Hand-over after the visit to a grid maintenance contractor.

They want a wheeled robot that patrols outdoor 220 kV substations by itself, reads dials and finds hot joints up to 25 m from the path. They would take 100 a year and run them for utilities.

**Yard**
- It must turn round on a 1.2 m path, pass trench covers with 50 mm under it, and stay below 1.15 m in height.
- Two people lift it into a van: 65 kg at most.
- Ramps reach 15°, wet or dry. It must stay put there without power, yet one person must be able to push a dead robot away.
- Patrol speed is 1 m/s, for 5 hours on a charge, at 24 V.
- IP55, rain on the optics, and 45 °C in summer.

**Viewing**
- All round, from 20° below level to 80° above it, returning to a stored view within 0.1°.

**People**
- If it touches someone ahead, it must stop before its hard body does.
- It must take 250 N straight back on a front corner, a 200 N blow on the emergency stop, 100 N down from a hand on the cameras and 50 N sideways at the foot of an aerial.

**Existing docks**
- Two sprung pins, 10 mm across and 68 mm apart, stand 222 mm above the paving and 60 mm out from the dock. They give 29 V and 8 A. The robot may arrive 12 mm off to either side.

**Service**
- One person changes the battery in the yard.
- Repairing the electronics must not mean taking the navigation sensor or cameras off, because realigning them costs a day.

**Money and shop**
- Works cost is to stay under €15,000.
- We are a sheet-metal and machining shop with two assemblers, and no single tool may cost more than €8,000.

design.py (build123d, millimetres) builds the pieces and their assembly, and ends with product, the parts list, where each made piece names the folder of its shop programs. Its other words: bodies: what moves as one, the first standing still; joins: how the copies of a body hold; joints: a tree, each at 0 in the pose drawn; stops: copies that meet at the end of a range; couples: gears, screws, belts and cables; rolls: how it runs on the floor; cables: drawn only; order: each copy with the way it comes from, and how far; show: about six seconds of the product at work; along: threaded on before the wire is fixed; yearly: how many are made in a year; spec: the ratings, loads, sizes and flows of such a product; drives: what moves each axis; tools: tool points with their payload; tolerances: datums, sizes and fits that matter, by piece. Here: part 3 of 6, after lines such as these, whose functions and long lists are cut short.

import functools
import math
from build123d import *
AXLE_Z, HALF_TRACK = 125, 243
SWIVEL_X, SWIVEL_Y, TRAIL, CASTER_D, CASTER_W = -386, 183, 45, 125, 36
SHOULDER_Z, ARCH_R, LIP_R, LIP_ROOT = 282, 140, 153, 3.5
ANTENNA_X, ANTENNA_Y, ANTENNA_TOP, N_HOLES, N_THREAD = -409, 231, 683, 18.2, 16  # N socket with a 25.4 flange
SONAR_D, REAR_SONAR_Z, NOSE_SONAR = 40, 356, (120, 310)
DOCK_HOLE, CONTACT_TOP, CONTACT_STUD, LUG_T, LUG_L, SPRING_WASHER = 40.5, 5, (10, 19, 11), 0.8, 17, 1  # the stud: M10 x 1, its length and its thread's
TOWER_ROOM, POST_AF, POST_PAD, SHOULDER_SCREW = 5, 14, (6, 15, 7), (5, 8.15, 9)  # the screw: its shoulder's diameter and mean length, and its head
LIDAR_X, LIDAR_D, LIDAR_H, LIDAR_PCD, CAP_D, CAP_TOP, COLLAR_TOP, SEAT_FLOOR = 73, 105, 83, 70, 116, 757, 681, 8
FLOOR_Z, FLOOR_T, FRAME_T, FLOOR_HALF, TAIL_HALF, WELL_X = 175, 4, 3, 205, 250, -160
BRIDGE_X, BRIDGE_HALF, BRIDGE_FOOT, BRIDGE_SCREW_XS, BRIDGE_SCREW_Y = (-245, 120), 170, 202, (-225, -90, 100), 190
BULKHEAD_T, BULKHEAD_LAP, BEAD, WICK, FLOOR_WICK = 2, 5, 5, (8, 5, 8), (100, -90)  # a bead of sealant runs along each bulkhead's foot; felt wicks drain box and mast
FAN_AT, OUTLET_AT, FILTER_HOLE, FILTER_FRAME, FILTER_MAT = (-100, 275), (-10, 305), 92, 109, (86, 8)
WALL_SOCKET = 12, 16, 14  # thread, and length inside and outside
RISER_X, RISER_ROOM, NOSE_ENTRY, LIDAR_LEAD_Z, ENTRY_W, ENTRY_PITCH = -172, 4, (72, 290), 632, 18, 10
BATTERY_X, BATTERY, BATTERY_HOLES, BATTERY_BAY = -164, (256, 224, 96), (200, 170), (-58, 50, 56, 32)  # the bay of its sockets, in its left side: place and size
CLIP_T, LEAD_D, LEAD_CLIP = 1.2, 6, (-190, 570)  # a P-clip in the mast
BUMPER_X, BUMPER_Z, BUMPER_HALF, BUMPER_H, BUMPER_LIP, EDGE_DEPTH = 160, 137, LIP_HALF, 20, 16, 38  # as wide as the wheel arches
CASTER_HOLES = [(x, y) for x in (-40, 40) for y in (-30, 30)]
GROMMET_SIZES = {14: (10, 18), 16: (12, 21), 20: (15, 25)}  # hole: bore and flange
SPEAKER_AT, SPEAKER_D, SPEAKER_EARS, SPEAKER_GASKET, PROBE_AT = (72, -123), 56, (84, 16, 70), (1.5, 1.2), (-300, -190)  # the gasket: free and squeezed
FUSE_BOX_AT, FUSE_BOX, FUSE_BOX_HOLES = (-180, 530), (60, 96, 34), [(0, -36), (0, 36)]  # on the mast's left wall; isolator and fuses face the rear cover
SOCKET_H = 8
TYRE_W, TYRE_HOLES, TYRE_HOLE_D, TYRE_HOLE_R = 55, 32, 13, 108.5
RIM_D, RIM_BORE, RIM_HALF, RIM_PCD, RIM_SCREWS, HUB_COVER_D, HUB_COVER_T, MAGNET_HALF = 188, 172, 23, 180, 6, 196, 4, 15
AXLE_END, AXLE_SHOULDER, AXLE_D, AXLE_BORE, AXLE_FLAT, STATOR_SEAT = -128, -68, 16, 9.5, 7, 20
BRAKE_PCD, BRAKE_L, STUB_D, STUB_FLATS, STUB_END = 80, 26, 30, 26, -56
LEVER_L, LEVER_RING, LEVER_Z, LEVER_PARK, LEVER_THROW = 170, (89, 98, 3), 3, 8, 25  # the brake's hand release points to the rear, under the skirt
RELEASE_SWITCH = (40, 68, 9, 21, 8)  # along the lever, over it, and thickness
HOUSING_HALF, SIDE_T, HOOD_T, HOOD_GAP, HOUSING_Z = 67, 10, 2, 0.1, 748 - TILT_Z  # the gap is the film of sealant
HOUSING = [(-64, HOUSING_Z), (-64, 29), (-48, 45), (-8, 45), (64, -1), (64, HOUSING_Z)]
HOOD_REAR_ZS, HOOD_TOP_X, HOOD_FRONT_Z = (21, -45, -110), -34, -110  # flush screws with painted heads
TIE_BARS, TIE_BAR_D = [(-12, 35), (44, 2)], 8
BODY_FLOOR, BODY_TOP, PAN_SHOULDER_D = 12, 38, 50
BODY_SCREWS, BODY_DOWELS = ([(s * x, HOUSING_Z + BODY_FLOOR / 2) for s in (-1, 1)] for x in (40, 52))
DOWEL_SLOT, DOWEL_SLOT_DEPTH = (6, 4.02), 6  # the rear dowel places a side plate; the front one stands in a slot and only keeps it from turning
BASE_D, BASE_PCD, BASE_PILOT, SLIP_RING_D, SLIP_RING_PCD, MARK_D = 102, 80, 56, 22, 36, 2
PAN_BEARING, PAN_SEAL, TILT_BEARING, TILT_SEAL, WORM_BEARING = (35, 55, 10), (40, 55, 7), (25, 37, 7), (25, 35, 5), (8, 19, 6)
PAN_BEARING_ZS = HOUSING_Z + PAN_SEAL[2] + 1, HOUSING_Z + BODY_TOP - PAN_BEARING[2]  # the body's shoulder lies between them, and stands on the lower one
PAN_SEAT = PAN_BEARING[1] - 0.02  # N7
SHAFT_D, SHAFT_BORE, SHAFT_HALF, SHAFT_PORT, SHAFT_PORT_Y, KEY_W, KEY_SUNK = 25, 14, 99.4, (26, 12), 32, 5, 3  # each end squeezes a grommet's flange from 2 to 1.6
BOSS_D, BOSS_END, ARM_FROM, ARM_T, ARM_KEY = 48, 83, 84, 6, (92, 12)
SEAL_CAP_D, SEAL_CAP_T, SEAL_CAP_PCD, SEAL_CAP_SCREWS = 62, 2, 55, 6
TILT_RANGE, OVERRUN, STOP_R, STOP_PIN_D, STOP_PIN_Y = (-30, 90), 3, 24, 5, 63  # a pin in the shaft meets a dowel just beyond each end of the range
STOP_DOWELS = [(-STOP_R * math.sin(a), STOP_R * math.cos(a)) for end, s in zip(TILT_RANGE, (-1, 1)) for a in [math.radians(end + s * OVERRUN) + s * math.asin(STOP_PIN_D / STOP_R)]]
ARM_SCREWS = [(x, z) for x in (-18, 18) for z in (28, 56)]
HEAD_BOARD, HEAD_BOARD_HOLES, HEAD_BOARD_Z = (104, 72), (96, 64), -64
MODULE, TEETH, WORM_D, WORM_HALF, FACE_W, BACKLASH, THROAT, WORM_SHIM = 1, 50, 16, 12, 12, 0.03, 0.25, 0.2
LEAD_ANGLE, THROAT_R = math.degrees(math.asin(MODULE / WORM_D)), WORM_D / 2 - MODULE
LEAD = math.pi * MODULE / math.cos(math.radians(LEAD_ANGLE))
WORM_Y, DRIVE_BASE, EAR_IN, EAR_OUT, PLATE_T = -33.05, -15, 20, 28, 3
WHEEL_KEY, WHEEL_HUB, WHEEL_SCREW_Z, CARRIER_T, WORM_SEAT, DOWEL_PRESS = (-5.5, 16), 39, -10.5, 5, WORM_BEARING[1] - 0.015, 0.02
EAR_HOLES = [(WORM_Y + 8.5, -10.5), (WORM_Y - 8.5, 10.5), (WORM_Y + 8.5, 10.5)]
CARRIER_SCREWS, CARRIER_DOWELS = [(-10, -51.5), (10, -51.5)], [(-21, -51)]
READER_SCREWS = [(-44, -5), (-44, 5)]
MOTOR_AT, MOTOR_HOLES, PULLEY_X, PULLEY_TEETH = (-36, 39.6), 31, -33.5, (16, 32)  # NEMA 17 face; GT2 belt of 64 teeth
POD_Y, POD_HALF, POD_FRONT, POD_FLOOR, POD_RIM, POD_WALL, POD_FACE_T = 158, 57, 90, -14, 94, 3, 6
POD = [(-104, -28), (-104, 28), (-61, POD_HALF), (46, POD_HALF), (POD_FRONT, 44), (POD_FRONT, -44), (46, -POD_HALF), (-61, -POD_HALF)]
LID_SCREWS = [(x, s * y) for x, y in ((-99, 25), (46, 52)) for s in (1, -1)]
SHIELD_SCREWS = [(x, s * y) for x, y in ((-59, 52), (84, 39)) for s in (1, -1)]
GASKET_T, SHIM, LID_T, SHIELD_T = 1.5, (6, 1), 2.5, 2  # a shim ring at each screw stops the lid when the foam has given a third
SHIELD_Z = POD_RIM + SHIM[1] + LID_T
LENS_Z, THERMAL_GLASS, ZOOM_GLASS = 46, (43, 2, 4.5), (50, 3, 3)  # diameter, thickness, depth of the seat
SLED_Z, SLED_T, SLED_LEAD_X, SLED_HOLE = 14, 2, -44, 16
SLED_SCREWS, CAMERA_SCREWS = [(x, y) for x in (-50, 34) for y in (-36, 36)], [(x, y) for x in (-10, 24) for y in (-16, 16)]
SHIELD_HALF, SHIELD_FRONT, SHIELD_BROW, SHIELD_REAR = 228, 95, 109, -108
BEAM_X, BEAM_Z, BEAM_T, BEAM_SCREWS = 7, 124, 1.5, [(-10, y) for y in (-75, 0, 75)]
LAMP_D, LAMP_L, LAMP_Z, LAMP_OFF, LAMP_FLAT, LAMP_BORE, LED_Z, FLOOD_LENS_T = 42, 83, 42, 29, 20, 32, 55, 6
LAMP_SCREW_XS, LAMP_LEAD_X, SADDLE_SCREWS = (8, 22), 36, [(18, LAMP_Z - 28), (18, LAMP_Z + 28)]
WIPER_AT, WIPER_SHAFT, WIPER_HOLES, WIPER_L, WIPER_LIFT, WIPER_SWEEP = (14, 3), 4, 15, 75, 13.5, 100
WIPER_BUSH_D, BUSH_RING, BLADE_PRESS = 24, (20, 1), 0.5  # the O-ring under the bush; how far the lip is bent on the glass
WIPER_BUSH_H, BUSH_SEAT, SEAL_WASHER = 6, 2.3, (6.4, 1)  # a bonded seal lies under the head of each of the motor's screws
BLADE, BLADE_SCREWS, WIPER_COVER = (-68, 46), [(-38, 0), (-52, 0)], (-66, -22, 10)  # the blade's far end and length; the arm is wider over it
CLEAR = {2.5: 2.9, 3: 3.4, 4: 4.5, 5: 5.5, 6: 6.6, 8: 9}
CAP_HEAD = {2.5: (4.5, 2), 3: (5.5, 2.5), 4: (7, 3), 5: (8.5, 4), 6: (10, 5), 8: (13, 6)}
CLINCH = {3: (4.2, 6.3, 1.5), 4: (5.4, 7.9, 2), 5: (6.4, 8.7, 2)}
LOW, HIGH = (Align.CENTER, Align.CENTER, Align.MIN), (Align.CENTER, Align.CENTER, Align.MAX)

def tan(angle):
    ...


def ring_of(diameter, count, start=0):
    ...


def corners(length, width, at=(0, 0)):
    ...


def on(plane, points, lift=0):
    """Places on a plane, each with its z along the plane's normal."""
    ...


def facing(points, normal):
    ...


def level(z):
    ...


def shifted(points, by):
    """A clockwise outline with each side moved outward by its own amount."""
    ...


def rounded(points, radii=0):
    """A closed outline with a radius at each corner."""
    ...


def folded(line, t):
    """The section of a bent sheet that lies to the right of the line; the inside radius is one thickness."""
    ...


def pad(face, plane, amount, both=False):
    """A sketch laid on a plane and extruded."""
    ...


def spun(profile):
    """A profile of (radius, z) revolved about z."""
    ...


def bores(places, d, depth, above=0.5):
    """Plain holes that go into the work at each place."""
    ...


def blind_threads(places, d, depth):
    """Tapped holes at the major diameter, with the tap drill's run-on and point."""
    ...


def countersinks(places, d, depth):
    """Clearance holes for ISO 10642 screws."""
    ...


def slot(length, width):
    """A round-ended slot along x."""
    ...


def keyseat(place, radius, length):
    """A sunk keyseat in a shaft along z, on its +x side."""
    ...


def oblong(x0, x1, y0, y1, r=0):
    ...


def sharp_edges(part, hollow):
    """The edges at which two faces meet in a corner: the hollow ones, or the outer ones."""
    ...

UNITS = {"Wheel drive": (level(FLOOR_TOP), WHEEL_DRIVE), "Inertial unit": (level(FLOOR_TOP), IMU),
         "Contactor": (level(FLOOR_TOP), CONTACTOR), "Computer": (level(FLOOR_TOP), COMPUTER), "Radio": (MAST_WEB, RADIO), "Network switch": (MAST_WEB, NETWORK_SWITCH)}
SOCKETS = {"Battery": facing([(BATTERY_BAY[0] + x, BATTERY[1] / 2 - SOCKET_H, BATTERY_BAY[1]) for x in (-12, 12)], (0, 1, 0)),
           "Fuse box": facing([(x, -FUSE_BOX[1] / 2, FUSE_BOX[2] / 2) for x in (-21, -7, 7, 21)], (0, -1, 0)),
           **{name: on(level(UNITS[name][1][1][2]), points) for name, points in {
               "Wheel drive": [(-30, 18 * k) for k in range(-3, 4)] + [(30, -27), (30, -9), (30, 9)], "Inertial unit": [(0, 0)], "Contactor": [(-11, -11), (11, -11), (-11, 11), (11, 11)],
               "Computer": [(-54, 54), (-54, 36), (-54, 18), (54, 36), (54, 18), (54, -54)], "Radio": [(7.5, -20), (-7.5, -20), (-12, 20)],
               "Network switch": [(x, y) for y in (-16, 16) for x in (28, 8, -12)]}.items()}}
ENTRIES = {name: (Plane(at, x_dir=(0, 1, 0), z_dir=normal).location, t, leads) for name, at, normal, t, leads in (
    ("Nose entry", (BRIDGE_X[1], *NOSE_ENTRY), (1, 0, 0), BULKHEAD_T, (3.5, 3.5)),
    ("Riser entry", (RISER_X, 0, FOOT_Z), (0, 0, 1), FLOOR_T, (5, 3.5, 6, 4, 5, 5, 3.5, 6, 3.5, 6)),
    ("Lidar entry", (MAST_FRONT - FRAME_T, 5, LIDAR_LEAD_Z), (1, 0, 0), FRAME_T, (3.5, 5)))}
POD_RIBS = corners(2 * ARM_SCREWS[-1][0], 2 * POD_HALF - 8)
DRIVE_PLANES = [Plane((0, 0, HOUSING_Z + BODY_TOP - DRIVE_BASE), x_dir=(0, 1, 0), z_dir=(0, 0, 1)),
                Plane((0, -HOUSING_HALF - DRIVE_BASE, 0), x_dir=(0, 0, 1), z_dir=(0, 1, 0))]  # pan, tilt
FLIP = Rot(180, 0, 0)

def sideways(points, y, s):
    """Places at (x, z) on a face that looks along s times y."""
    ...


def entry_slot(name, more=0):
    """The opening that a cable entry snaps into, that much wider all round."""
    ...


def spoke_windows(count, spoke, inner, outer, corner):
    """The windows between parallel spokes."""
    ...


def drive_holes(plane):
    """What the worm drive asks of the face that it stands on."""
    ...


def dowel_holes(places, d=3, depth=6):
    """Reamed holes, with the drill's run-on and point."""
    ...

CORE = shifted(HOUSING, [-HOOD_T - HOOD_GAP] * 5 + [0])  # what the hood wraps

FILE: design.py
def hood_screws(s):
    """Places on the hood's outer face, over the edge of the side plate on side s."""
    y, half = s * (HOUSING_HALF + SIDE_T / 2), HOUSING[-1][0]
    return facing([(-half, y, z) for z in HOOD_REAR_ZS], (-1, 0, 0)) + facing([(HOOD_TOP_X, y, HOUSING[2][1])], (0, 0, 1)) + facing([(half, y, HOOD_FRONT_Z)], (1, 0, 0))


def make_pan_body():
    half, top, seat = CORE[-1][0], HOUSING_Z + BODY_TOP, PAN_SEAT / 2
    lower, upper = PAN_BEARING_ZS[0] + PAN_BEARING[2], PAN_BEARING_ZS[1]
    with BuildPart() as body:
        add(pad(oblong(-half, half, -HOUSING_HALF, HOUSING_HALF, 1), level(HOUSING_Z), BODY_FLOOR))
        add(pad(rounded([(-34, -26), (-12, -51), (14, -51), (58, -28), (58, 26), (20, 34), (-20, 34), (-34, 22)], 5), level(HOUSING_Z), BODY_TOP))
        add(spun([(0, top), (seat + 0.5, top), (seat, top - 0.5), (seat, upper), (PAN_SHOULDER_D / 2, upper), (PAN_SHOULDER_D / 2, lower), (seat, lower), (seat, HOUSING_Z + 0.5), (seat + 0.5, HOUSING_Z), (0, HOUSING_Z)]), mode=Mode.SUBTRACT)
        add(drive_holes(DRIVE_PLANES[0]), mode=Mode.SUBTRACT)
        for s in (1, -1):
            add(blind_threads(sideways(BODY_SCREWS, HOUSING_HALF, s), 4, 12) + dowel_holes(sideways(BODY_DOWELS, HOUSING_HALF, s), 4 - DOWEL_PRESS, 8), mode=Mode.SUBTRACT)
    return body.part


def make_hood():
    """Wraps the side plates' edges. Its legs spring a little open, so it comes down clear of the sealant, and the screws draw it on."""
    with BuildPart() as hood:
        add(pad(folded(HOUSING, HOOD_T), Plane.XZ, HOUSING_HALF + SIDE_T, both=True))
        add(countersinks(hood_screws(1) + hood_screws(-1), 3, HOOD_T), mode=Mode.SUBTRACT)
    return hood.part


def make_tie_bar():
    r = TIE_BAR_D / 2
    with BuildPart() as bar:
        add(spun([(0, -HOUSING_HALF), (r - 0.3, -HOUSING_HALF), (r, 0.3 - HOUSING_HALF), (r, HOUSING_HALF - 0.3), (r - 0.3, HOUSING_HALF), (0, HOUSING_HALF)]))
        add(blind_threads([turn * Pos(0, 0, HOUSING_HALF) for turn in (Rot(), FLIP)], 3, 8), mode=Mode.SUBTRACT)
    return bar.part


def make_seal_cap():
    """Sits in a side plate's bore, on its outer face at z = 0: the bearing's shoulder and the seal's seat."""
    spigot, seal, boss, end = TILT_BEARING[1] / 2 - 0.02, TILT_SEAL[1] / 2, BOSS_D / 2 - 0.5, BOSS_END - HOUSING_HALF - SIDE_T
    foot = 1 + TILT_BEARING[2] - SIDE_T
    with BuildPart() as cap:
        add(spun([(16, foot), (spigot - 0.3, foot), (spigot, foot + 0.3), (spigot, 0), (SEAL_CAP_D / 2, 0), (SEAL_CAP_D / 2, SEAL_CAP_T), (boss, SEAL_CAP_T), (boss, end),
                  (seal + 0.5, end), (seal, end - 0.5), (seal, end - 0.5 - TILT_SEAL[2]), (16, end - 0.5 - TILT_SEAL[2])]))
        add(bores(on(level(SEAL_CAP_T), ring_of(SEAL_CAP_PCD, SEAL_CAP_SCREWS)), CLEAR[3], SEAL_CAP_T), mode=Mode.SUBTRACT)
    return cap.part


def dowel_slot_plane(s):
    """At the front dowel on a side plate's inner face: x lies along the line of the two dowels, z goes into the plate."""
    x, z = BODY_DOWELS[1]
    return Plane((x, s * HOUSING_HALF, z), x_dir=(1, 0, 0), z_dir=(0, s, 0))


def side_plate(s):
    face, seat, axis = HOUSING_HALF + SIDE_T, TILT_BEARING[1] / 2, Plane((0, 0, 0), x_dir=(1, 0, 0), z_dir=(0, s, 0)).location
    inner = lambda points: sideways(points, -HOUSING_HALF, -s)
    with BuildPart() as plate:
        add(pad(rounded(CORE, [0.5, HOOD_T, HOOD_T, HOOD_T, HOOD_T, 0.5]), Plane.XZ.offset(-s * HOUSING_HALF), -s * SIDE_T))
        add(axis * spun([(0, HOUSING_HALF), (seat + 0.5, HOUSING_HALF), (seat, HOUSING_HALF + 0.5), (seat, face), (0, face)]), mode=Mode.SUBTRACT)
        add(bores(sideways(TIE_BARS, face, s), CLEAR[3], SIDE_T) + countersinks(sideways(BODY_SCREWS, face, s), 4, SIDE_T) + dowel_holes(inner(BODY_DOWELS[:1]), 4), mode=Mode.SUBTRACT)
        add(pad(slot(*DOWEL_SLOT), dowel_slot_plane(s), DOWEL_SLOT_DEPTH), mode=Mode.SUBTRACT)
        add(blind_threads(sideways(ring_of(SEAL_CAP_PCD, SEAL_CAP_SCREWS), face, s), 3, 7) + blind_threads([p * Pos(0, 0, -HOOD_T - HOOD_GAP) for p in hood_screws(s)], 3, 7), mode=Mode.SUBTRACT)
        if s < 0:
            add(drive_holes(DRIVE_PLANES[1]), mode=Mode.SUBTRACT)
        else:
            add(blind_threads(inner(corners(*HEAD_BOARD_HOLES, (0, HEAD_BOARD_Z))), 3, 7) + dowel_holes(inner(STOP_DOWELS), STOP_PIN_D - DOWEL_PRESS, 6.5), mode=Mode.SUBTRACT)
    return plate.part


def make_drive_side_plate():
    return side_plate(-1)


def make_board_side_plate():
    return side_plate(1)


def make_tilt_shaft():
    """Along z, which lies along the head's y; the keys face x."""
    r, wheel = SHAFT_D / 2 - 0.01, -HOUSING_HALF - DRIVE_BASE
    stop, back = wheel + 10, HOUSING_HALF + 0.7  # 0.3 of end float
    with BuildPart() as shaft:
        add(spun([(SHAFT_BORE / 2, -SHAFT_HALF), (r - 0.6, -SHAFT_HALF), (r, 1.5 - SHAFT_HALF), (r, stop), (14, stop), (14, back), (r, back), (r, SHAFT_HALF - 1.5), (r - 0.6, SHAFT_HALF), (SHAFT_BORE / 2, SHAFT_HALF)]))
        add([keyseat(Pos(0, 0, z), SHAFT_D / 2, length) for z, length in ((wheel + WHEEL_KEY[0], WHEEL_KEY[1]), ARM_KEY, (-ARM_KEY[0], ARM_KEY[1]))], mode=Mode.SUBTRACT)
        add(pad(slot(*SHAFT_PORT), Plane((0, 0, SHAFT_PORT_Y), x_dir=(0, 0, 1), z_dir=(1, 0, 0)), 15), mode=Mode.SUBTRACT)  # the pods' leads go in here
        add(bores(facing([(-14, 0, STOP_PIN_Y)], (-1, 0, 0)), STOP_PIN_D - DOWEL_PRESS, 14), mode=Mode.SUBTRACT)
    return shaft.part


def wheel_blank():
    bore, hub, tip = SHAFT_D / 2, WHEEL_HUB / 2, LEAD * TEETH / (2 * math.pi) + MODULE + THROAT
    return [(bore + 0.3, DRIVE_BASE - 1), (14.25, DRIVE_BASE - 1), (14.25, DRIVE_BASE), (hub, DRIVE_BASE), (hub, -FACE_W / 2), (tip, -FACE_W / 2), (tip, FACE_W / 2),
            (bore + 0.3, FACE_W / 2), (bore, FACE_W / 2 - 0.3), (bore, DRIVE_BASE - 0.7)]

def make_worm_wheel():
    """Bought plunge-hobbed with a hob of the worm's size, so that roots and flanks wrap the worm: they touch along a line of 8, with 280 MPa at 5 N m."""
    pitch = LEAD * TEETH / (2 * math.pi)
    base, tip = pitch * math.cos(math.radians(20)), pitch + MODULE + THROAT
    involute = lambda r: math.tan(a := math.acos(min(base / r, 1))) - a

    def section(z):
        """Off the middle the worm falls away, and the teeth follow it."""
        sag, edges = z * z / (WORM_D + 2 * MODULE), []
        root = pitch - 1.25 * MODULE + sag
        radii = root, (root + tip) / 2, tip
        half = lambda r: (LEAD / 4 - BACKLASH / 2 + sag * tan(20)) / pitch + involute(pitch) - involute(r)
        at = lambda r, s, k: Vector(r, 0, z).rotate(Axis.Z, 360 * k / TEETH + math.degrees(s * half(r) + z * tan(LEAD_ANGLE) / pitch))
        for k in range(TEETH):
            edges += [Edge.make_spline([at(r, -1, k) for r in radii], parameters=[0, 1, 2]), Edge.make_line(at(tip, -1, k), at(tip, 1, k)),
                      Edge.make_spline([at(r, 1, k) for r in radii[::-1]], parameters=[0, 1, 2]), Edge.make_line(at(root, 1, k), at(root, -1, k + 1))]
        return Wire(edges)

    with BuildPart() as wheel:
        add(Solid.make_loft([section(k * FACE_W / 4) for k in range(-2, 3)]))
        Torus(-WORM_Y, THROAT_R, rotation=(0, 0, 180 / TEETH), mode=Mode.SUBTRACT)
        add(spun([(0, DRIVE_BASE - 1), *wheel_blank()[1:5], (0, -FACE_W / 2)]))
        add(spun([(0, FACE_W / 2), *wheel_blank()[7:], wheel_blank()[0], (0, DRIVE_BASE - 1)]), mode=Mode.SUBTRACT)
        add(pad(oblong(0, SHAFT_D / 2 + 2.3, -KEY_W / 2, KEY_W / 2), Plane.XY, 20, both=True), mode=Mode.SUBTRACT)
        add(bores(facing([(WHEEL_HUB / 2, 0, WHEEL_SCREW_Z)], (1, 0, 0)), 4, 6), mode=Mode.SUBTRACT)  # M4 set screw, on the key
    return wheel.part


def worm_blank():
    tip, neck, journal, ear = WORM_D / 2 + MODULE, 5.5, WORM_BEARING[0] / 2, EAR_OUT - WORM_BEARING[2]
    end, seat, stub = PULLEY_X - 15, journal + 0.004, journal - 0.005  # k5 in the bearings, h6 in the pulley
    return [(0, end), (stub - 0.5, end), (stub, end + 0.5), (stub, -EAR_OUT - 1), (seat, -EAR_OUT), (seat, -ear), (neck, -ear), (neck, -WORM_HALF), (tip - 2, -WORM_HALF), (tip, 1 - WORM_HALF), (tip, WORM_HALF - 1), (tip - 2, WORM_HALF),
            (neck, WORM_HALF), (neck, ear - WORM_SHIM), (seat, ear - WORM_SHIM), (seat, EAR_OUT - 0.5), (seat - 0.5, EAR_OUT), (0, EAR_OUT)]


WORM_ROOT = WORM_D / 2 - 1.25 * MODULE
WORM_GAP = LEAD / 2 - 2 * 1.25 * MODULE * tan(20)  # the groove's width at its root


def make_worm():
    """One start, right hand, along z; a groove lies on +x at z = 0."""
    out = WORM_D / 2 + MODULE + 0.2
    mouth = WORM_GAP + 2 * (out - WORM_ROOT) * tan(20)
    section = Face(Wire.make_polygon([(WORM_ROOT, 0, -WORM_GAP / 2), (out, 0, -mouth / 2), (out, 0, mouth / 2), (WORM_ROOT, 0, WORM_GAP / 2)]))
    groove = Solid.sweep(section, Edge.make_helix(LEAD, LEAD, WORM_D / 2), is_frenet=True)
    with BuildPart() as worm:
        add(Rot(0, 0, 50) * spun(worm_blank()))
        for k in range(-5, 5):
            add(Pos(0, 0, k * LEAD) * groove, mode=Mode.SUBTRACT)
        add(pad(oblong(3.5, 6, -4, 4), level(PULLEY_X - 15), 8), mode=Mode.SUBTRACT)  # flat for the pulley's set screw
    return worm.part


def ear_places(points, x, s):
    return facing([(s * x, y, z) for y, z in points], (s, 0, 0))


def make_worm_carrier():
    seat = WORM_SEAT / 2
    with BuildPart() as carrier:
        add(pad(rounded([(-EAR_OUT, -57), (EAR_OUT, -57), (EAR_OUT, -28), (-EAR_OUT, -28)], [6, 6, 0, 0]), level(DRIVE_BASE), CARRIER_T))
        add([pad(oblong(s * EAR_IN, s * EAR_OUT, WORM_Y - 12.5, WORM_Y + 12.5), level(DRIVE_BASE), -2 * DRIVE_BASE) for s in (1, -1)])
        fillet([e for e in sharp_edges(carrier.part, True) if e.length == CARRIER_T], 6.5)
        for s in (1, -1):
            add(ear_places([(WORM_Y, 0)], EAR_OUT, s)[0] * spun([(0, 0), (seat + 0.3, 0), (seat, -0.3), (seat, -9), (0, -9)]), mode=Mode.SUBTRACT)
            add(bores(ear_places(EAR_HOLES, EAR_OUT, s), 3, EAR_OUT - EAR_IN), mode=Mode.SUBTRACT)  # M3
        add(bores(on(level(DRIVE_BASE + CARRIER_T), CARRIER_SCREWS), CLEAR[4], CARRIER_T) + bores(on(level(DRIVE_BASE + CARRIER_T), CARRIER_DOWELS), 3 - DOWEL_PRESS, CARRIER_T), mode=Mode.SUBTRACT)
    return carrier.part


def make_end_plate():
    """Keeps the worm's far bearing in; drawn flat, in the drive's y and z."""
    with BuildPart() as plate:
        add(pad(oblong(WORM_Y - 13, WORM_Y + 13, DRIVE_BASE + 0.3, 15, 2), Plane.XY, PLATE_T))
        add(bores(on(level(PLATE_T), EAR_HOLES[:2]), CLEAR[3], PLATE_T) + bores([Pos(WORM_Y, 0, PLATE_T)], 14, PLATE_T), mode=Mode.SUBTRACT)
    return plate.part


def make_motor_plate():
    """Keeps the worm's near bearing in; the motor slides in its slots to tighten the belt."""
    y, z = MOTOR_AT
    with BuildPart() as plate:
        with BuildSketch():
            add(rounded([(WORM_Y - 13, DRIVE_BASE + 0.3), (WORM_Y + 13, DRIVE_BASE + 0.3), (WORM_Y + 13, 12), (y + 21, 18), (y + 21, z + 21), (y - 21, z + 21), (y - 21, 18), (WORM_Y - 13, 8)], 2))
            with Locations(*EAR_HOLES):
                Circle(CLEAR[3] / 2, mode=Mode.SUBTRACT)
            with Locations((WORM_Y, 0)):
                Circle(7, mode=Mode.SUBTRACT)
            with Locations(MOTOR_AT):
                SlotCenterToCenter(2, 22.4, rotation=90, mode=Mode.SUBTRACT)
                with GridLocations(MOTOR_HOLES, MOTOR_HOLES, 2, 2):
                    SlotCenterToCenter(2, CLEAR[3], rotation=90, mode=Mode.SUBTRACT)
        extrude(amount=PLATE_T)
    return plate.part


def make_tilt_arm():
    """Keyed to the shaft, it carries a pod on its face at z = 0; y points up the pod's wall."""
    length, r = POD_Y - POD_HALF - ARM_FROM, BOSS_D / 2
    with BuildPart() as arm:
        add(pad(rounded([(-r, 0), (r, 0), (r, 64), (-r, 64)], [0, 0, 6, 6]), Plane.XY, ARM_T))
        Cylinder(r, length, align=LOW)
        with Locations(level(length)):
            CounterSinkHole(SHAFT_D / 2, SHAFT_D / 2 + 0.5, counter_sink_angle=90)
        add(pad(oblong(-KEY_W / 2, KEY_W / 2, -SHAFT_D / 2 - 2.3, 0), Plane.XY, length), mode=Mode.SUBTRACT)
        add(countersinks(on(level(ARM_T), ARM_SCREWS), 4, ARM_T), mode=Mode.SUBTRACT)
        add(bores(facing([(0, -r, POD_Y - POD_HALF - ARM_KEY[0])], (0, -1, 0)), 4, 11), mode=Mode.SUBTRACT)  # M4 set screw
    return arm.part


@functools.cache
def pod_parts():
    """The pod's outer body, and the room inside it; both pods are machined from this casting."""
    with BuildPart() as outer:
        add(pad(rounded(POD, 3), level(POD_FLOOR), POD_RIM - POD_FLOOR))
        fillet(outer.faces().sort_by(Axis.Z)[0].edges(), 2)
    with BuildPart() as room:
        with BuildSketch(level(POD_FLOOR + POD_WALL)):
            add(rounded(shifted(POD, [-POD_WALL] * 4 + [-POD_FACE_T] + [-POD_WALL] * 3)))
            with Locations(*LID_SCREWS, *SHIELD_SCREWS):
                Circle(5, mode=Mode.SUBTRACT)
            with Locations(*POD_RIBS):
                RectangleRounded(9, 10, 3, mode=Mode.SUBTRACT)
            offset(amount=-2)
            offset(amount=2)
        extrude(amount=POD_RIM - POD_FLOOR)
        fillet(room.faces().sort_by(Axis.Z)[0].edges(), 1)
        with Locations(*[(x, y, SLED_Z) for x, y in SLED_SCREWS]):
            Cylinder(3.5, 40, align=HIGH, mode=Mode.SUBTRACT)
    return outer.part, room.part


def pod_holes(s):
    """Drilled and tapped holes of the pod on side s: places, diameter, depth, tapped blind or not."""
    return [(on(level(POD_RIM), LID_SCREWS + SHIELD_SCREWS), 3, 8.5, True), (on(level(SLED_Z), SLED_SCREWS), 3, 7.5, True),
            (sideways(ARM_SCREWS, POD_HALF, -s) + sideways(SADDLE_SCREWS, POD_HALF, s), 4, 9, None),
            (sideways([(0, 0)], POD_HALF, -s), SHAFT_BORE, POD_WALL + 1, False), (sideways([(LAMP_LEAD_X, LAMP_Z)], POD_HALF, s), 5, POD_WALL + 1, False)]


POD_FACE = Plane.YZ.offset(POD_FRONT)
WIPER_SCREWS = [(WIPER_AT[0] + s * WIPER_HOLES / 2, WIPER_AT[1]) for s in (1, -1)]


def pod(s, glass):
    outer, room = pod_parts()
    with BuildPart() as case:
        add(outer)
        add(room, mode=Mode.SUBTRACT)
        window = on(POD_FACE, [(0, LENS_Z)])
        add(bores(window, glass[0] + 0.6, glass[2]) + bores(window, glass[0] - 6, POD_FACE_T + 1), mode=Mode.SUBTRACT)
        add([hole for places, d, depth, blind in pod_holes(s) for hole in (blind_threads if blind else bores)(places, d, depth)], mode=Mode.SUBTRACT)
        if s > 0:
            add(bores(on(POD_FACE, [WIPER_AT]), CLEAR[4], POD_FACE_T + 1) + bores(on(POD_FACE, WIPER_SCREWS), CLEAR[2.5], POD_FACE_T + 1), mode=Mode.SUBTRACT)
    return case.part


def make_thermal_pod():
    return pod(-1, THERMAL_GLASS)


def make_zoom_pod():
    return pod(1, ZOOM_GLASS)


def make_pod_gasket():
    with BuildPart() as gasket:
        add(pad(rounded(POD, 3), Plane.XY, GASKET_T))
        add(pad(rounded(shifted(POD, -11), 3), Plane.XY, GASKET_T), mode=Mode.SUBTRACT)
        add(bores(on(level(GASKET_T), LID_SCREWS + SHIELD_SCREWS), SHIM[0] + 0.2, GASKET_T), mode=Mode.SUBTRACT)
    return gasket.part


def make_pod_lid():
    with BuildPart() as lid:
        add(pad(rounded(POD, 3), Plane.XY, LID_T))
        add(countersinks(on(level(LID_T), LID_SCREWS), 3, LID_T) + bores(on(level(LID_T), SHIELD_SCREWS), CLEAR[3], LID_T), mode=Mode.SUBTRACT)
    return lid.part


def make_camera_sled():
    with BuildPart() as sled:
        add(pad(oblong(SLED_SCREWS[0][0] - 7, SLED_SCREWS[-1][0] + 7, -43, 43, 5), Plane.XY, SLED_T))
        add(bores(on(level(SLED_T), SLED_SCREWS + CAMERA_SCREWS), CLEAR[3], SLED_T) + bores([Pos(SLED_LEAD_X, 0, SLED_T)], SLED_HOLE, SLED_T), mode=Mode.SUBTRACT)
    return sled.part


SHIELD_HOLES = [(x, y + s * POD_Y) for s in (-1, 1) for x, y in SHIELD_SCREWS]


def make_sun_shield():
    half = [(SHIELD_FRONT, 92), (SHIELD_BROW, 138), (SHIELD_BROW, SHIELD_HALF), (SHIELD_REAR + 46, SHIELD_HALF), (SHIELD_REAR, POD_Y + 34)]
    radii = [60, 90, 48, 30, 20]
    with BuildPart() as shield:
        add(pad(rounded(half + [(x, -y) for x, y in half[::-1]], radii + radii[::-1]), Plane.XY, SHIELD_T))
        add(bores(on(level(SHIELD_T), SHIELD_HOLES + BEAM_SCREWS), CLEAR[3], SHIELD_T), mode=Mode.SUBTRACT)
    return shield.part


def make_shield_beam():
    """Stiffens the shield between the pods. It lies on top, where no finger can get between it and the hood."""
    foot = SHIELD_Z + SHIELD_T
    with BuildPart() as beam:
        add(pad(folded([(BEAM_X - 20, BEAM_Z), (BEAM_X, BEAM_Z), (BEAM_X, foot), (BEAM_X - 26, foot)], BEAM_T), Plane.XZ, POD_Y - POD_HALF - 1, both=True))
        add([pad(Pos(BEAM_X - 9, s * 38) * Rot(0, 0, 90) * slot(70, 5), level(BEAM_Z), -BEAM_T) for s in (1, -1)], mode=Mode.SUBTRACT)
        add(bores(on(level(foot + BEAM_T), BEAM_SCREWS), CLINCH[3][0], BEAM_T), mode=Mode.SUBTRACT)
    return beam.part


def make_lamp_body():
    """Along z, with its flat on +x."""
    r, bore = LAMP_D / 2, LAMP_BORE / 2
    with BuildPart() as body:
        add(spun([(0, 0), (r - 2, 0), (r, 2), (r, LAMP_L - 1), (r - 1, LAMP_L), (bore + 2, LAMP_L), (bore + 2, LAMP_L - 3), (bore, LAMP_L - 3), (bore, LED_Z), (10, LED_Z), (10, 31), (0, 31)]))
        add(pad(oblong(LAMP_FLAT, r + 1, -r, r), Plane.XY, 44), mode=Mode.SUBTRACT)
        add(blind_threads(facing([(LAMP_FLAT, 0, z) for z in LAMP_SCREW_XS], (1, 0, 0)), 4, 10) + bores(facing([(LAMP_FLAT, 0, LAMP_LEAD_X)], (1, 0, 0)), 5, 14), mode=Mode.SUBTRACT)
    return body.part


def make_lamp_saddle():
    """Lies on the pod's wall at z = 0; x runs along the lamp, from its back."""
    height = LAMP_OFF - LAMP_FLAT
    with BuildPart() as saddle:
        add(pad(oblong(1, 43, -6, 6, 3), Plane.XY, height))
        add(pad(Pos(SADDLE_SCREWS[0][0], 0) * Rot(0, 0, 90) * slot(68, 14), Plane.XY, PLATE_T))
        fillet([e for e in sharp_edges(saddle.part, True) if e.length < PLATE_T + 1], 3.5)
        add(countersinks([Pos(x, 0) * FLIP for x in LAMP_SCREW_XS], 4, height) + bores([Pos(LAMP_LEAD_X, 0, height)], 5, height), mode=Mode.SUBTRACT)
        add(bores(on(level(PLATE_T), [(x, z - LAMP_Z) for x, z in SADDLE_SCREWS]), CLEAR[4], PLATE_T), mode=Mode.SUBTRACT)
    return saddle.part


def make_spot_bezel():
    r = LAMP_BORE / 2 + 1.9
    with BuildPart() as bezel:
        add(spun([(13, 0), (r - 0.3, 0), (r, 0.3), (r, 3), (LAMP_D / 2 - 1, 3), (LAMP_D / 2 - 1, 4), (LAMP_D / 2 - 2.5, 5.5), (13, 5.5)]))
    return bezel.part


def make_flood_lens():
    with BuildPart() as lens:
        Cylinder(LAMP_BORE / 2 + 1.8, FLOOD_LENS_T, align=LOW)
    return lens.part


def make_wiper_bush():
    """A gland: it squeezes the shaft's O-ring by 16 % and the one on the pod's face by 25 %, and is the seat of the screws' bonded seals. The shaft runs in the motor."""
    r, rim, step, gap, top = WIPER_SHAFT / 2 + 0.1, WIPER_BUSH_D / 2, BUSH_RING[0] / 2, 0.75 * BUSH_RING[1], WIPER_BUSH_H
    with BuildPart() as bush:
        add(spun([(3.25, 0), (step, 0), (step, gap), (rim, gap), (rim, top - 0.3), (rim - 0.3, top), (r, top), (r, 2), (3.25, 2)]))
        with Locations((WIPER_HOLES / 2, 0, top), (-WIPER_HOLES / 2, 0, top)):
            CounterBoreHole(CLEAR[2.5] / 2, SEAL_WASHER[0] / 2 + 0.1, top - BUSH_SEAT)
    return bush.part


def make_wiper_arm():
    """Points along -x from the shaft; the blade hangs from z = 0."""
    with BuildPart() as arm:
        add(pad(oblong(-6, 6, -9, 6, 2), level(-7), 11))
        add(pad(oblong(-WIPER_L, 0, -3, 3, 1.5), Plane.XY, 4))
        add(pad(oblong(*WIPER_COVER[:2], -WIPER_COVER[2] / 2, WIPER_COVER[2] / 2, 1), Plane.XY, 4))
        add(bores([Pos(0, 0, 4)], WIPER_SHAFT, 12) + bores(facing([(0, -9, -2)], (0, -1, 0)), 3, 8), mode=Mode.SUBTRACT)  # M3 set screw
        add(bores(on(level(4), BLADE_SCREWS), CLEAR[2.5], 4), mode=Mode.SUBTRACT)
    return arm.part


# ================================================================ Bought parts, modelled simply
def hexagon(across_flats, z, height):
    return pad(rounded(ring_of(across_flats / math.cos(math.pi / 6), 6)), level(z), height)


def sleeve(bore, outside, z, height):
    return spun([(bore / 2, z), (outside / 2, z), (outside / 2, z + height), (bore / 2, z + height)])


def joined(*solids, less=()):
    with BuildPart() as part:
        add(list(solids))
        if less:
            add(list(less), mode=Mode.SUBTRACT)
    return part.part


@functools.cache
def make_screw(standard, d, length):
    r, (head, key) = d / 2, CAP_HEAD[round(d)] if d != 2.5 else CAP_HEAD[d]
    shank = [(0, -length), (r - 0.12 * d, -length), (r, 0.12 * d - length)]
    if standard == "ISO4762":
        return joined(spun(shank + [(r, 0), (head / 2, 0), (head / 2, 0.9 * d), (head / 2 - 0.09 * d, d), (0, d)]), less=[hexagon(key, 0.45 * d, d)])
    if standard == "ISO7380":
        return joined(spun(shank + [(r, 0), (0.95 * d, 0), (0.95 * d, 0.08 * d), (0.8 * d, 0.29 * d), (0.6 * d, 0.45 * d), (0.4 * d, 0.55 * d), (0, 0.55 * d)]), less=[hexagon(0.62 * d, 0.2 * d, d)])
    if standard == "ISO10642":
        return joined(spun(shank + [(r, -0.62 * d), (1.12 * d, 0), (0, 0)]), less=[hexagon(0.62 * d, -0.44 * d, d)])
    if standard == "ISO4026":
        return joined(spun(shank + [(r, 0), (0, 0)]), less=[hexagon(d / 2, -0.4 * length, d)])
    return joined(spun([(0, -length), (0.3, -length), (r, 2.3 - length), (r, 0), (2.75, 0), (2.75, 1.4), (1.8, 2.4), (0, 2.4)]), less=[pad(oblong(-a, a, -b, b), level(1), 2) for a, b in ((1.4, 0.3), (0.3, 1.4))])


def make_nut(d, across_flats, height):
    return joined(hexagon(across_flats, 0, height), less=bores([Pos(0, 0, height)], d, height))


def make_caster_nut():
    return joined(make_nut(8, 13, 6.8), spun([(4, 6.8), (6.1, 6.8), (5.2, 9.2), (4, 9.2)]))


@functools.cache
def make_clinch_nut(d):
    shank, body, height = CLINCH[d]
    return joined(sleeve(d, shank, -0.9, 0.9), sleeve(d, body, 0, height))


def make_standoff(d, across_flats, height, stud):
    return joined(hexagon(across_flats, 0, height), sleeve(0, d, -stud, stud), less=bores([Pos(0, 0, height)], d, height - 1.5))


def make_dowel(d, length):
    r, c = d / 2, d / 10
    return joined(spun([(0, 0), (r - c, 0), (r, c), (r, length - c), (r - c, length), (0, length)]))


def make_lug():
    """Its barrel points along -y."""
    barrel = Pos(0, -9, 2.3) * Rot(90, 0, 0)
    return joined(sleeve(0, 8, 0, LUG_T), pad(oblong(-2.3, 2.3, -10, 0), Plane.XY, LUG_T), barrel * sleeve(0, 4.4, 0, LUG_L - 9), less=bores([Pos(0, 0, LUG_T)], 4.3, LUG_T))


def make_bearing_ring(size, outer):
    bore, outside, width = size
    split_d = bore + 0.32 * (outside - bore)
    if not outer:
        r = bore / 2
        return joined(spun([(r + 0.3, 0), (split_d / 2, 0), (split_d / 2, width), (r + 0.3, width), (r, width - 0.3), (r, 0.3)]))
    r = outside / 2
    return joined(spun([(split_d / 2 + 0.1, 0), (r - 0.3, 0), (r, 0.3), (r, width - 0.3), (r - 0.3, width), (split_d / 2 + 0.1, width)]))


def make_seal(size):
    a, b, width = size[0] / 2, size[1] / 2, size[2]
    return joined(spun([(a + 1, 0), (b - 0.3, 0), (b, 0.3), (b, width - 0.3), (b - 0.3, width), (b - 1.2, width), (b - 1.2, 1.4), (a + 1.8, 1.4), (a + 1.6, width - 1), (a + 0.6, width - 1), (a, width - 2)]))


def make_key(length):
    """DIN 6885 A; it lies as a keyseat does, its floor at x = 0."""
    return joined(pad(slot(length, KEY_W), Plane((0, 0, 0), x_dir=(0, 0, 1), z_dir=(1, 0, 0)), KEY_W))


def make_tyre():
    r, half, seat, bead = AXLE_Z, TYRE_W / 2, 0.96 * RIM_D / 2, HUB_COVER_D / 2 + 0.2  # drawn slack: stretched onto the rim, it grips with about 75 N m
    with BuildPart() as tyre:
        with BuildSketch(Plane.XZ):
            side = [(seat, RIM_HALF), (bead, RIM_HALF), (bead, half), (r - 6, half), (r, half - 12)]
            add(rounded(side + [(x, -z) for x, z in side[::-1]], [0, 0, 1, 8, 30, 30, 8, 1, 0, 0]))
            with Locations((r, 6), (r, -6)):
                Rectangle(4, 2.5, mode=Mode.SUBTRACT)
        revolve(axis=Axis.Z)
        add(bores(on(level(half), ring_of(2 * TYRE_HOLE_R, TYRE_HOLES, 1.5)), TYRE_HOLE_D, TYRE_W + 1), mode=Mode.SUBTRACT)
        add([Rot(0, 0, 360 * (k + 0.6) / TYRE_HOLES) * pad(oblong(r - 5.5, r + 1, -1, 1), level(s * 17), s * 11) for k in range(TYRE_HOLES) for s in (1, -1)], mode=Mode.SUBTRACT)
    return tyre.part


def make_stator():
    teeth = [Rot(0, 0, 360 * k / 27) * pad(rounded([(53, -3.5), (76, -3.5), (76, -8), (79, -8), (79.4, 0), (79, 8), (76, 8), (76, 3.5), (53, 3.5)]), Plane.XY, 12.5, both=True) for k in range(27)]
    return joined(sleeve(98, 110, -12.5, 25), sleeve(30, 99, -5, 3), sleeve(STATOR_SEAT, 34, -7, 9), *teeth,
                  less=[*bores(on(Plane.XY, ring_of(66, 4, -90)), 22, 6), pad(oblong(-KEY_W / 2, KEY_W / 2, -STATOR_SEAT / 2 - 2.3, 0), Plane.XY, 8, both=True)])


def make_winding():
    coil = pad(Face(oblong(-7, 7, -16.5, 16.5, 3.5).outer_wire(), [oblong(-3.5, 3.5, -12.5, 12.5).outer_wire()]), Plane.YZ.offset(59), 16.5)
    return joined(sleeve(119, 125, 15, 3), *[Rot(0, 0, 360 * k / 27) * coil for k in range(27)])


def make_hall_board():
    return joined(sleeve(124, 150, -18.1, 1.6), less=[pad(oblong(-80, 80, -48, 80), level(-20), 5)])


def make_magnet_ring():
    magnets = [Rot(0, 0, 12 * k) * pad(oblong(80, 83, -7.6, 7.6), Plane.XY, 13, both=True) for k in range(30)]
    return joined(sleeve(165, RIM_BORE - 0.1, -MAGNET_HALF, 2 * MAGNET_HALF), *magnets)


def make_wheel_encoder():
    return joined(sleeve(0, 24, 0, 4.5), sleeve(6, AXLE_BORE - 0.05, -6, 6))


def make_brake():
    groove = sleeve(LEVER_RING[0], LEVER_RING[1], LEVER_Z - 0.1, LEVER_RING[2] + 0.2)
    return joined(spun([(10, 0), (47, 0), (47, BRAKE_L), (17, BRAKE_L), (17, 20.2), (33, 20.2), (33, 13.8), (17, 13.8), (17, 11), (10, 11)]),
                  less=bores(on(level(BRAKE_L), ring_of(BRAKE_PCD, 3, 90)), CLEAR[5], BRAKE_L) + [groove])


def make_brake_lever():
    """Pressed down, its ring lifts the armature on ball ramps and stays there in a detent; it has then left the release switch, which opens the stop loop."""
    bore, outside, t = LEVER_RING
    return joined(sleeve(bore + 0.2, outside, LEVER_Z, t), pad(oblong(outside / 2 - 2, LEVER_L, -7, 7), level(LEVER_Z), t), Pos(LEVER_L, 0) * sleeve(0, 16, LEVER_Z, 20))


def make_release_switch():
    """Comes fitted to the brake's housing, over the lever, which holds its plunger in by 1.5, as drawn. z = 0 is the lever's middle."""
    x0, x1, y0, y1, t = RELEASE_SWITCH
    return joined(pad(oblong(x0, x1, y0, y1, 1), Plane.XY, t / 2, both=True), Pos(x1 - 6, y0) * Rot(90, 0, 0) * sleeve(0, 3, 0, 2),
                  less=[sleeve(0, 94, -t, 2 * t), sleeve(0, LEVER_RING[1] + 1, -2, 4)])


def make_brake_disc():
    return joined(sleeve(0, 64, 14, 6), less=[sleeve(0, STUB_D + 0.1, 13, 8) & pad(oblong(-20, 20, -STUB_FLATS / 2 - 0.05, STUB_FLATS / 2 + 0.05), level(13), 8)])


CASTER_DROP = FLOOR_Z - CASTER_D / 2


def make_caster_plate():
    return joined(pad(oblong(-50, 50, -40, 40, 8), level(-4), 4), sleeve(0, 64, -11, 7), sleeve(0, 16, -21, 10), sleeve(0, 30, -24, 3), less=bores(on(Plane.XY, CASTER_HOLES), CLEAR[8], 4))


def make_caster_fork():
    """A yoke with a trailing arm on a rubber spring. The arm is ground down under the axle, to stay 51 above the paving."""
    leg = rounded([(-30, -15), (27, -15), (29, -32), (48, -48), (48, -76), (14, -76), (-4, -44)], 5)
    arm = rounded([(-TRAIL - 16, -CASTER_DROP - 2), (-TRAIL + 2, -CASTER_DROP - 12), (52, -84), (44, -62), (10, -70)], 8)
    inner = CASTER_W / 2 + 3
    return joined(sleeve(16.2, 64, -15, 3.9), pad(oblong(-26, 25, -inner - 7, inner + 7), level(-20.9), 5.9), *[pad(leg, Plane.XZ.offset(s * (inner + 4)), s * 3) for s in (1, -1)],
                  *[pad(arm, Plane.XZ.offset(s * inner), s * 4) for s in (1, -1)], Pos(32, 0, -68) * sleeve(0, 24, 0, 44), pad(oblong(22, 44, -inner, inner), level(-74), 6),
                  Pos(-TRAIL, 0, -CASTER_DROP) * Rot(90, 0, 0) * sleeve(0, 10, -inner, 2 * inner),
                  *[p * hexagon(10, 0, 4) for s in (1, -1) for p in sideways([(20, -47), (20, -59), (40, -55)], inner + 7, s) + sideways([(-TRAIL, -CASTER_DROP)], inner + 4, s)],
                  less=bores([Pos(0, 0, -11)], 16.2, 10))


def make_caster_wheel():
    half = CASTER_W / 2
    side = [(5.05, half + 2.8), (11, half + 2.8), (11, half - 4), (37, half - 4), (43, half), (51, half), (51, 6), (54, 6)]
    return joined(spun(side + [(r, -z) for r, z in side[::-1]]), less=[Rot(0, 0, 30) * pad(w, Plane.XY, half, both=True) for w in spoke_windows(5, 15, 16, 31, 2)])


def make_caster_tread():
    with BuildPart() as tread:
        with BuildSketch(Plane.XZ):
            add(rounded([(51, -CASTER_W / 2), (CASTER_D / 2, -CASTER_W / 2), (CASTER_D / 2, CASTER_W / 2), (51, CASTER_W / 2)], [0, 8, 8, 0]))
            add(oblong(50, 54, -6, 6), mode=Mode.SUBTRACT)
        revolve(axis=Axis.Z)
    return tread.part


def make_unit_socket():
    return joined(sleeve(0, 13, 0, SOCKET_H), less=[pad(oblong(5, 7, -1, 1), level(2), SOCKET_H)])


def make_unit(name, fins=0):
    """A cased unit on a mounting flange, with its keyed sockets."""
    _, (length, width, height), holes, t = UNITS[name][1]
    x, y = (max(size / 2, max(p[k] for p in holes) + 6) for k, size in enumerate((length, width)))
    cuts = [pad(oblong(22 - length / 2, length / 2 - 22, v - 2.5, v + 2.5), level(height - 8), 8) for v in ((k + 0.5 - fins / 2) * 10 for k in range(fins))]
    case = joined(pad(oblong(-length / 2, length / 2, -width / 2, width / 2, 3), Plane.XY, height), pad(oblong(-x, x, -y, y, 3), Plane.XY, t), less=bores(on(level(t), holes), CLEAR[4], t) + cuts)
    return joined(case, *[p * make_unit_socket() for p in SOCKETS[name]])


def make_battery():
    """Its handle faces the rear, and its sockets stand in a bay in its left side."""
    (length, width, height), (x, z, bay_l, bay_h) = BATTERY, BATTERY_BAY
    with BuildPart() as pack:
        Box(*BATTERY, align=LOW)
        fillet(pack.edges(), 3)
        add(pad(oblong(x - bay_l / 2, x + bay_l / 2, z - bay_h / 2, z + bay_h / 2, 6), Plane.XZ.offset(-width / 2), SOCKET_H), mode=Mode.SUBTRACT)
        add([p * make_unit_socket() for p in SOCKETS["Battery"]])
        with BuildSketch(level(height - 26)):
            with Locations((-length / 2, 0)):
                RectangleRounded(72, 116, 14)
                RectangleRounded(56, 100, 6, mode=Mode.SUBTRACT)
        extrude(amount=10)
        add(bores([Pos(*p) * FLIP for p in corners(*BATTERY_HOLES)], 5, 8), mode=Mode.SUBTRACT)
    return pack.part


def make_filter(fan):
    """A louvre on a wall's outer face at z = 0, with a well for the mat behind it; it snaps into the usual cut-out of 92."""
    frame, body, mat, depth = FILTER_FRAME / 2, FILTER_HOLE / 2 - 0.2, FILTER_MAT[0] / 2, FILTER_MAT[1] + 2
    parts = [pad(oblong(-frame, frame, -frame, frame, 4), Plane.XY, 5), pad(oblong(-body, body, -body, body, 1), Plane.XY, -depth),
             pad(rounded([(-body - 0.6, -BULKHEAD_T), (body + 0.6, -BULKHEAD_T), (body, -BULKHEAD_T - 4), (-body, -BULKHEAD_T - 4)]), Plane.XZ, 8, both=True)]
    ways = [pad(oblong(-mat, mat, -mat, mat), Plane.XY, -FILTER_MAT[1]), *[pad(w, level(2 - depth), -30) for w in spoke_windows(4, 4, 16, 38, 1)],
            *[pad(rounded([(y, 0), (y + 7, 0), (y + 2, 5), (y - 5, 5)]), Plane.YZ, mat - 2, both=True) for y in range(-36, 40, 10)]]
    return joined(*parts, *[pad(oblong(-40, 40, -40, 40, 4), level(-depth), -25)] * fan, less=ways)


def make_filter_mat():
    return joined(pad(rounded(ring_of(FILTER_MAT[0] * math.sqrt(2), 4, 45)), Plane.XY, -FILTER_MAT[1]))


def make_bead():
    """A fillet of sealant in the corner between a wall at x = 0 and the floor."""
    return joined(pad(rounded([(0, 0), (BEAD, 0), (0, BEAD)]), Plane.XZ, BRIDGE_FOOT, both=True))


def make_shoulder_screw():
    """Its shoulder bears at z = 0."""
    d, length, head = SHOULDER_SCREW
    return joined(spun([(0, -6), (1.5, -6), (2, -5.5), (2, 0), (d / 2, 0), (d / 2, length), (head / 2, length), (head / 2, length + 1.5), (head / 2 - 1, length + 2.2), (0, length + 2.2)]), less=[hexagon(2.5, length, 3)])


def make_fuse_box():
    """The isolator's knob and the lid over the fuses are on its -x face."""
    length, height, depth = FUSE_BOX
    face = Plane((-length / 2, 0, depth / 2 + 1), x_dir=(0, 1, 0), z_dir=(-1, 0, 0))
    return joined(pad(oblong(-length / 2, length / 2, -height / 2, height / 2, 3), Plane.XY, depth), pad(oblong(-43, 12, -13, 13, 3), face, 3), face.location * Pos(30, 0) * sleeve(0, 26, 0, 3),
                  pad(Pos(30, 0) * slot(26, 7), face, 10), *[p * make_unit_socket() for p in SOCKETS["Fuse box"]], less=bores([Pos(*p) * FLIP for p in FUSE_BOX_HOLES], 4, 9))


def make_entry(name):
    """Two halves that close round finished leads and snap into a wall, which lies from z = 0 to t."""
    _, t, leads = ENTRIES[name]
    return joined(pad(entry_slot(name), Plane.XY, t), pad(entry_slot(name, 3), level(t), 3), pad(entry_slot(name, 0.7), Plane.XY, -1.5),
                  less=[hole for k, d in enumerate(leads) for hole in bores([Pos(ENTRY_PITCH * (k + 0.5 - len(leads) / 2), 0, t + 3)], d + 0.1, t + 5)])


def make_speaker():
    r, ears = SPEAKER_D / 2, [(s * SPEAKER_EARS[2] / 2, 0) for s in (-1, 1)]
    return joined(pad(slot(*SPEAKER_EARS[:2]), Plane.XY, 3), spun([(0, 0), (r, 0), (r, 6), (18, 18), (18, 30), (0, 30)]), less=bores(on(level(3), ears), CLEAR[4], 3) + [spun([(0, 0), (r - 5, 0), (8, 9), (0, 9)])])


def make_grommet(hole, t):
    """Push-in type, with a tapered nose, for a panel that lies from z = 0 to t."""
    r, (bore, flange) = hole / 2, (d / 2 for d in GROMMET_SIZES[hole])
    return joined(spun([(bore, -2), (r - 0.4, -2), (r + 0.8, -0.3), (r + 0.8, 0), (r, 0), (r, t), (flange, t), (flange, t + 1.5), (flange - 0.5, t + 2), (bore, t + 2)]))

def make_clip(d):
    """A P-clip, closed; the cable runs along y."""
    r, screw = d / 2 + CLIP_T, d / 2 + 8
    barrel = Pos(0, 5, r) * Rot(90, 0, 0)
    return joined(barrel * sleeve(0, 2 * r, 0, 10), pad(rounded([(0, -5), (screw + 5, -5), (screw + 5, 5), (0, 5)], [0, 4, 4, 0]), Plane.XY, 2 * CLIP_T),
                  less=[barrel * sleeve(0, d, 0, 10), *bores([Pos(screw, 0, 2 * CLIP_T)], 4.4, 2 * CLIP_T, 0)])


def make_safety_edge():
    return joined(pad(rounded([(0, -BUMPER_H / 2), (EDGE_DEPTH, -BUMPER_H / 2), (EDGE_DEPTH, BUMPER_H / 2), (0, BUMPER_H / 2)], [0, 9, 9, 0]), Plane.XZ, BUMPER_HALF, both=True))


def panel_device(d, length, *profile):
    """A device with a threaded body of that length behind the panel, and this profile before it."""
    return joined(spun([(0, -length), (d / 2, -length), (d / 2, 0), *profile]))


def make_sonar():
    return panel_device(SONAR_D, 24, (22, 0), (22, 0.6), (19, 1), (15, -12), (0, -12))


def make_stop_button():
    return panel_device(22, 40, (15, 0), (15, 13), (0, 13))


def make_stop_head():
    return joined(spun([(0, 13), (15, 13), (16, 23), (20, 25), (20, 31), (17, 33.5), (0, 35)]))


def make_main_switch():
    return joined(panel_device(22, 40, (18, 0), (18, 3), (16, 4), (16, 17), (14, 19), (0, 19)), pad(slot(30, 7), level(19), 6))


def make_push_button():
    return panel_device(22, 32, (12.5, 0), (12.5, 1), (11, 2.2), (9, 2.2), (9, 1), (0, 1))


def make_socket():
    return joined(panel_device(N_THREAD, 14, (10, 0), (10, 2), (8, 2), (8, 13), (6, 13), (6, 4), (0, 4)))


def make_wall_socket():
    d, inside, outside = WALL_SOCKET
    return joined(panel_device(d, inside, (d / 2, outside), (0, outside)), hexagon(17, 0, 4), less=[pad(oblong(d / 2 - 1.5, d / 2, -1, 1), level(outside), -6)])


def make_socket_cap():
    return joined(spun([(8, 0), (11, 0), (11, 13), (8, 17), (0, 18), (0, 13), (8, 13)]))


def make_probe():
    return panel_device(N_THREAD, 14, (10, 0), (10, 3), (7, 3), (7, 26), (0, 28))


def make_display():
    return joined(pad(oblong(-66, 66, -11, 11, 4), Plane.XY, 3))


def make_antenna_socket():
    return joined(pad(oblong(-12.7, 12.7, -12.7, 12.7, 3), Plane.XY, 2), sleeve(0, N_THREAD, -10, 46), less=bores(on(level(2), corners(N_HOLES, N_HOLES)), CLEAR[3], 2))


def make_antenna_base():
    rings = [p for z in (52, 81, 107) for p in ((10.5, z - 0.7), (9.8, z), (10.5, z + 0.7))]
    return joined(spun([(8, 26), (12, 26), (12, 41), (10.5, 42), *rings, (10.5, 135), (10.2, 135), (10.2, 155), (8, 155), (8, 130), (0, 130), (0, 36), (8, 36)]), hexagon(25, 28, 8), less=bores([Pos(0, 0, 36)], N_THREAD, 10, 0))


def make_antenna_rod():
    top = ANTENNA_TOP - SHOULDER_Z
    return joined(spun([(0, 130), (7.95, 130), (7.95, 155), (9.7, 155), (9.7, top - 23), (11.3, top - 23), (11.3, top - 2), (9.5, top), (0, top)]))


def make_lidar():
    r = LIDAR_D / 2
    return joined(spun([(0, 0), (r, 0), (r, 17), (r - 4, 17), (r - 4, 65), (r, 65), (r, LIDAR_H - 1), (r - 1, LIDAR_H), (0, LIDAR_H)]), less=bores([Pos(*p) * FLIP for p in ring_of(LIDAR_PCD, 3)], 4, 9))


def make_slip_ring():
    return joined(sleeve(0, 44, -2.4, 2.4), sleeve(0, SLIP_RING_D, 0, 26), sleeve(0, 8, 26, 8), less=bores(on(Plane.XY, ring_of(SLIP_RING_PCD, 3)), CLEAR[3], 3, 0))


def make_lock_nut():
    return joined(spun([(12.5, 0), (16, 0), (19, 2), (19, 7), (12.5, 7)]), less=[Rot(0, 0, 90 * k) * pad(oblong(17, 20, -2.5, 2.5), Plane.XY, 7) for k in range(4)])


def make_reader():
    return joined(pad(oblong(-49, -31, -9, 9), level(DRIVE_BASE), 3), pad(oblong(-39, -31, -9, 9), level(DRIVE_BASE), 29), pad(oblong(-39, -19.5, -7, 7), level(6.6), 7.4),
                  less=bores(on(level(DRIVE_BASE + 3), READER_SCREWS), CLEAR[3], 3))


def make_stepper():
    with BuildPart() as case:
        Box(42.3, 42.3, 40, align=HIGH)
        chamfer(case.edges().filter_by(Axis.Z), 4.5)
        Cylinder(11, 2, align=LOW)
        add(bores([Pos(0, 0, 2)], 5.1, 34) + bores([Pos(0, 0, -8)], 24, 22, 0) + bores(on(Plane.XY, corners(MOTOR_HOLES, MOTOR_HOLES)), 3, 4.5), mode=Mode.SUBTRACT)
    return case.part


def make_stepper_rotor():
    return joined(sleeve(0, 5, -31.9, 55.9), sleeve(0, 23.4, -29.8, 21.6), less=[pad(oblong(2, 3, -3, 3), level(9), 15)])


def make_pulley(teeth, bore, flange, hub):
    """GT2, for a 6 mm belt."""
    r = teeth / math.pi - 0.25
    grooves = bores(on(level(8), ring_of(2 * r - 0.3, teeth)), 1.1, 7, 0)
    return joined(sleeve(bore, 2 * r, 1, 7), sleeve(bore, hub, 9, 6), *[sleeve(bore, flange, z, 1) for z in (0, 8)], less=grooves + bores(facing([(hub / 2, 0, 12)], (1, 0, 0)), 3, hub / 2))
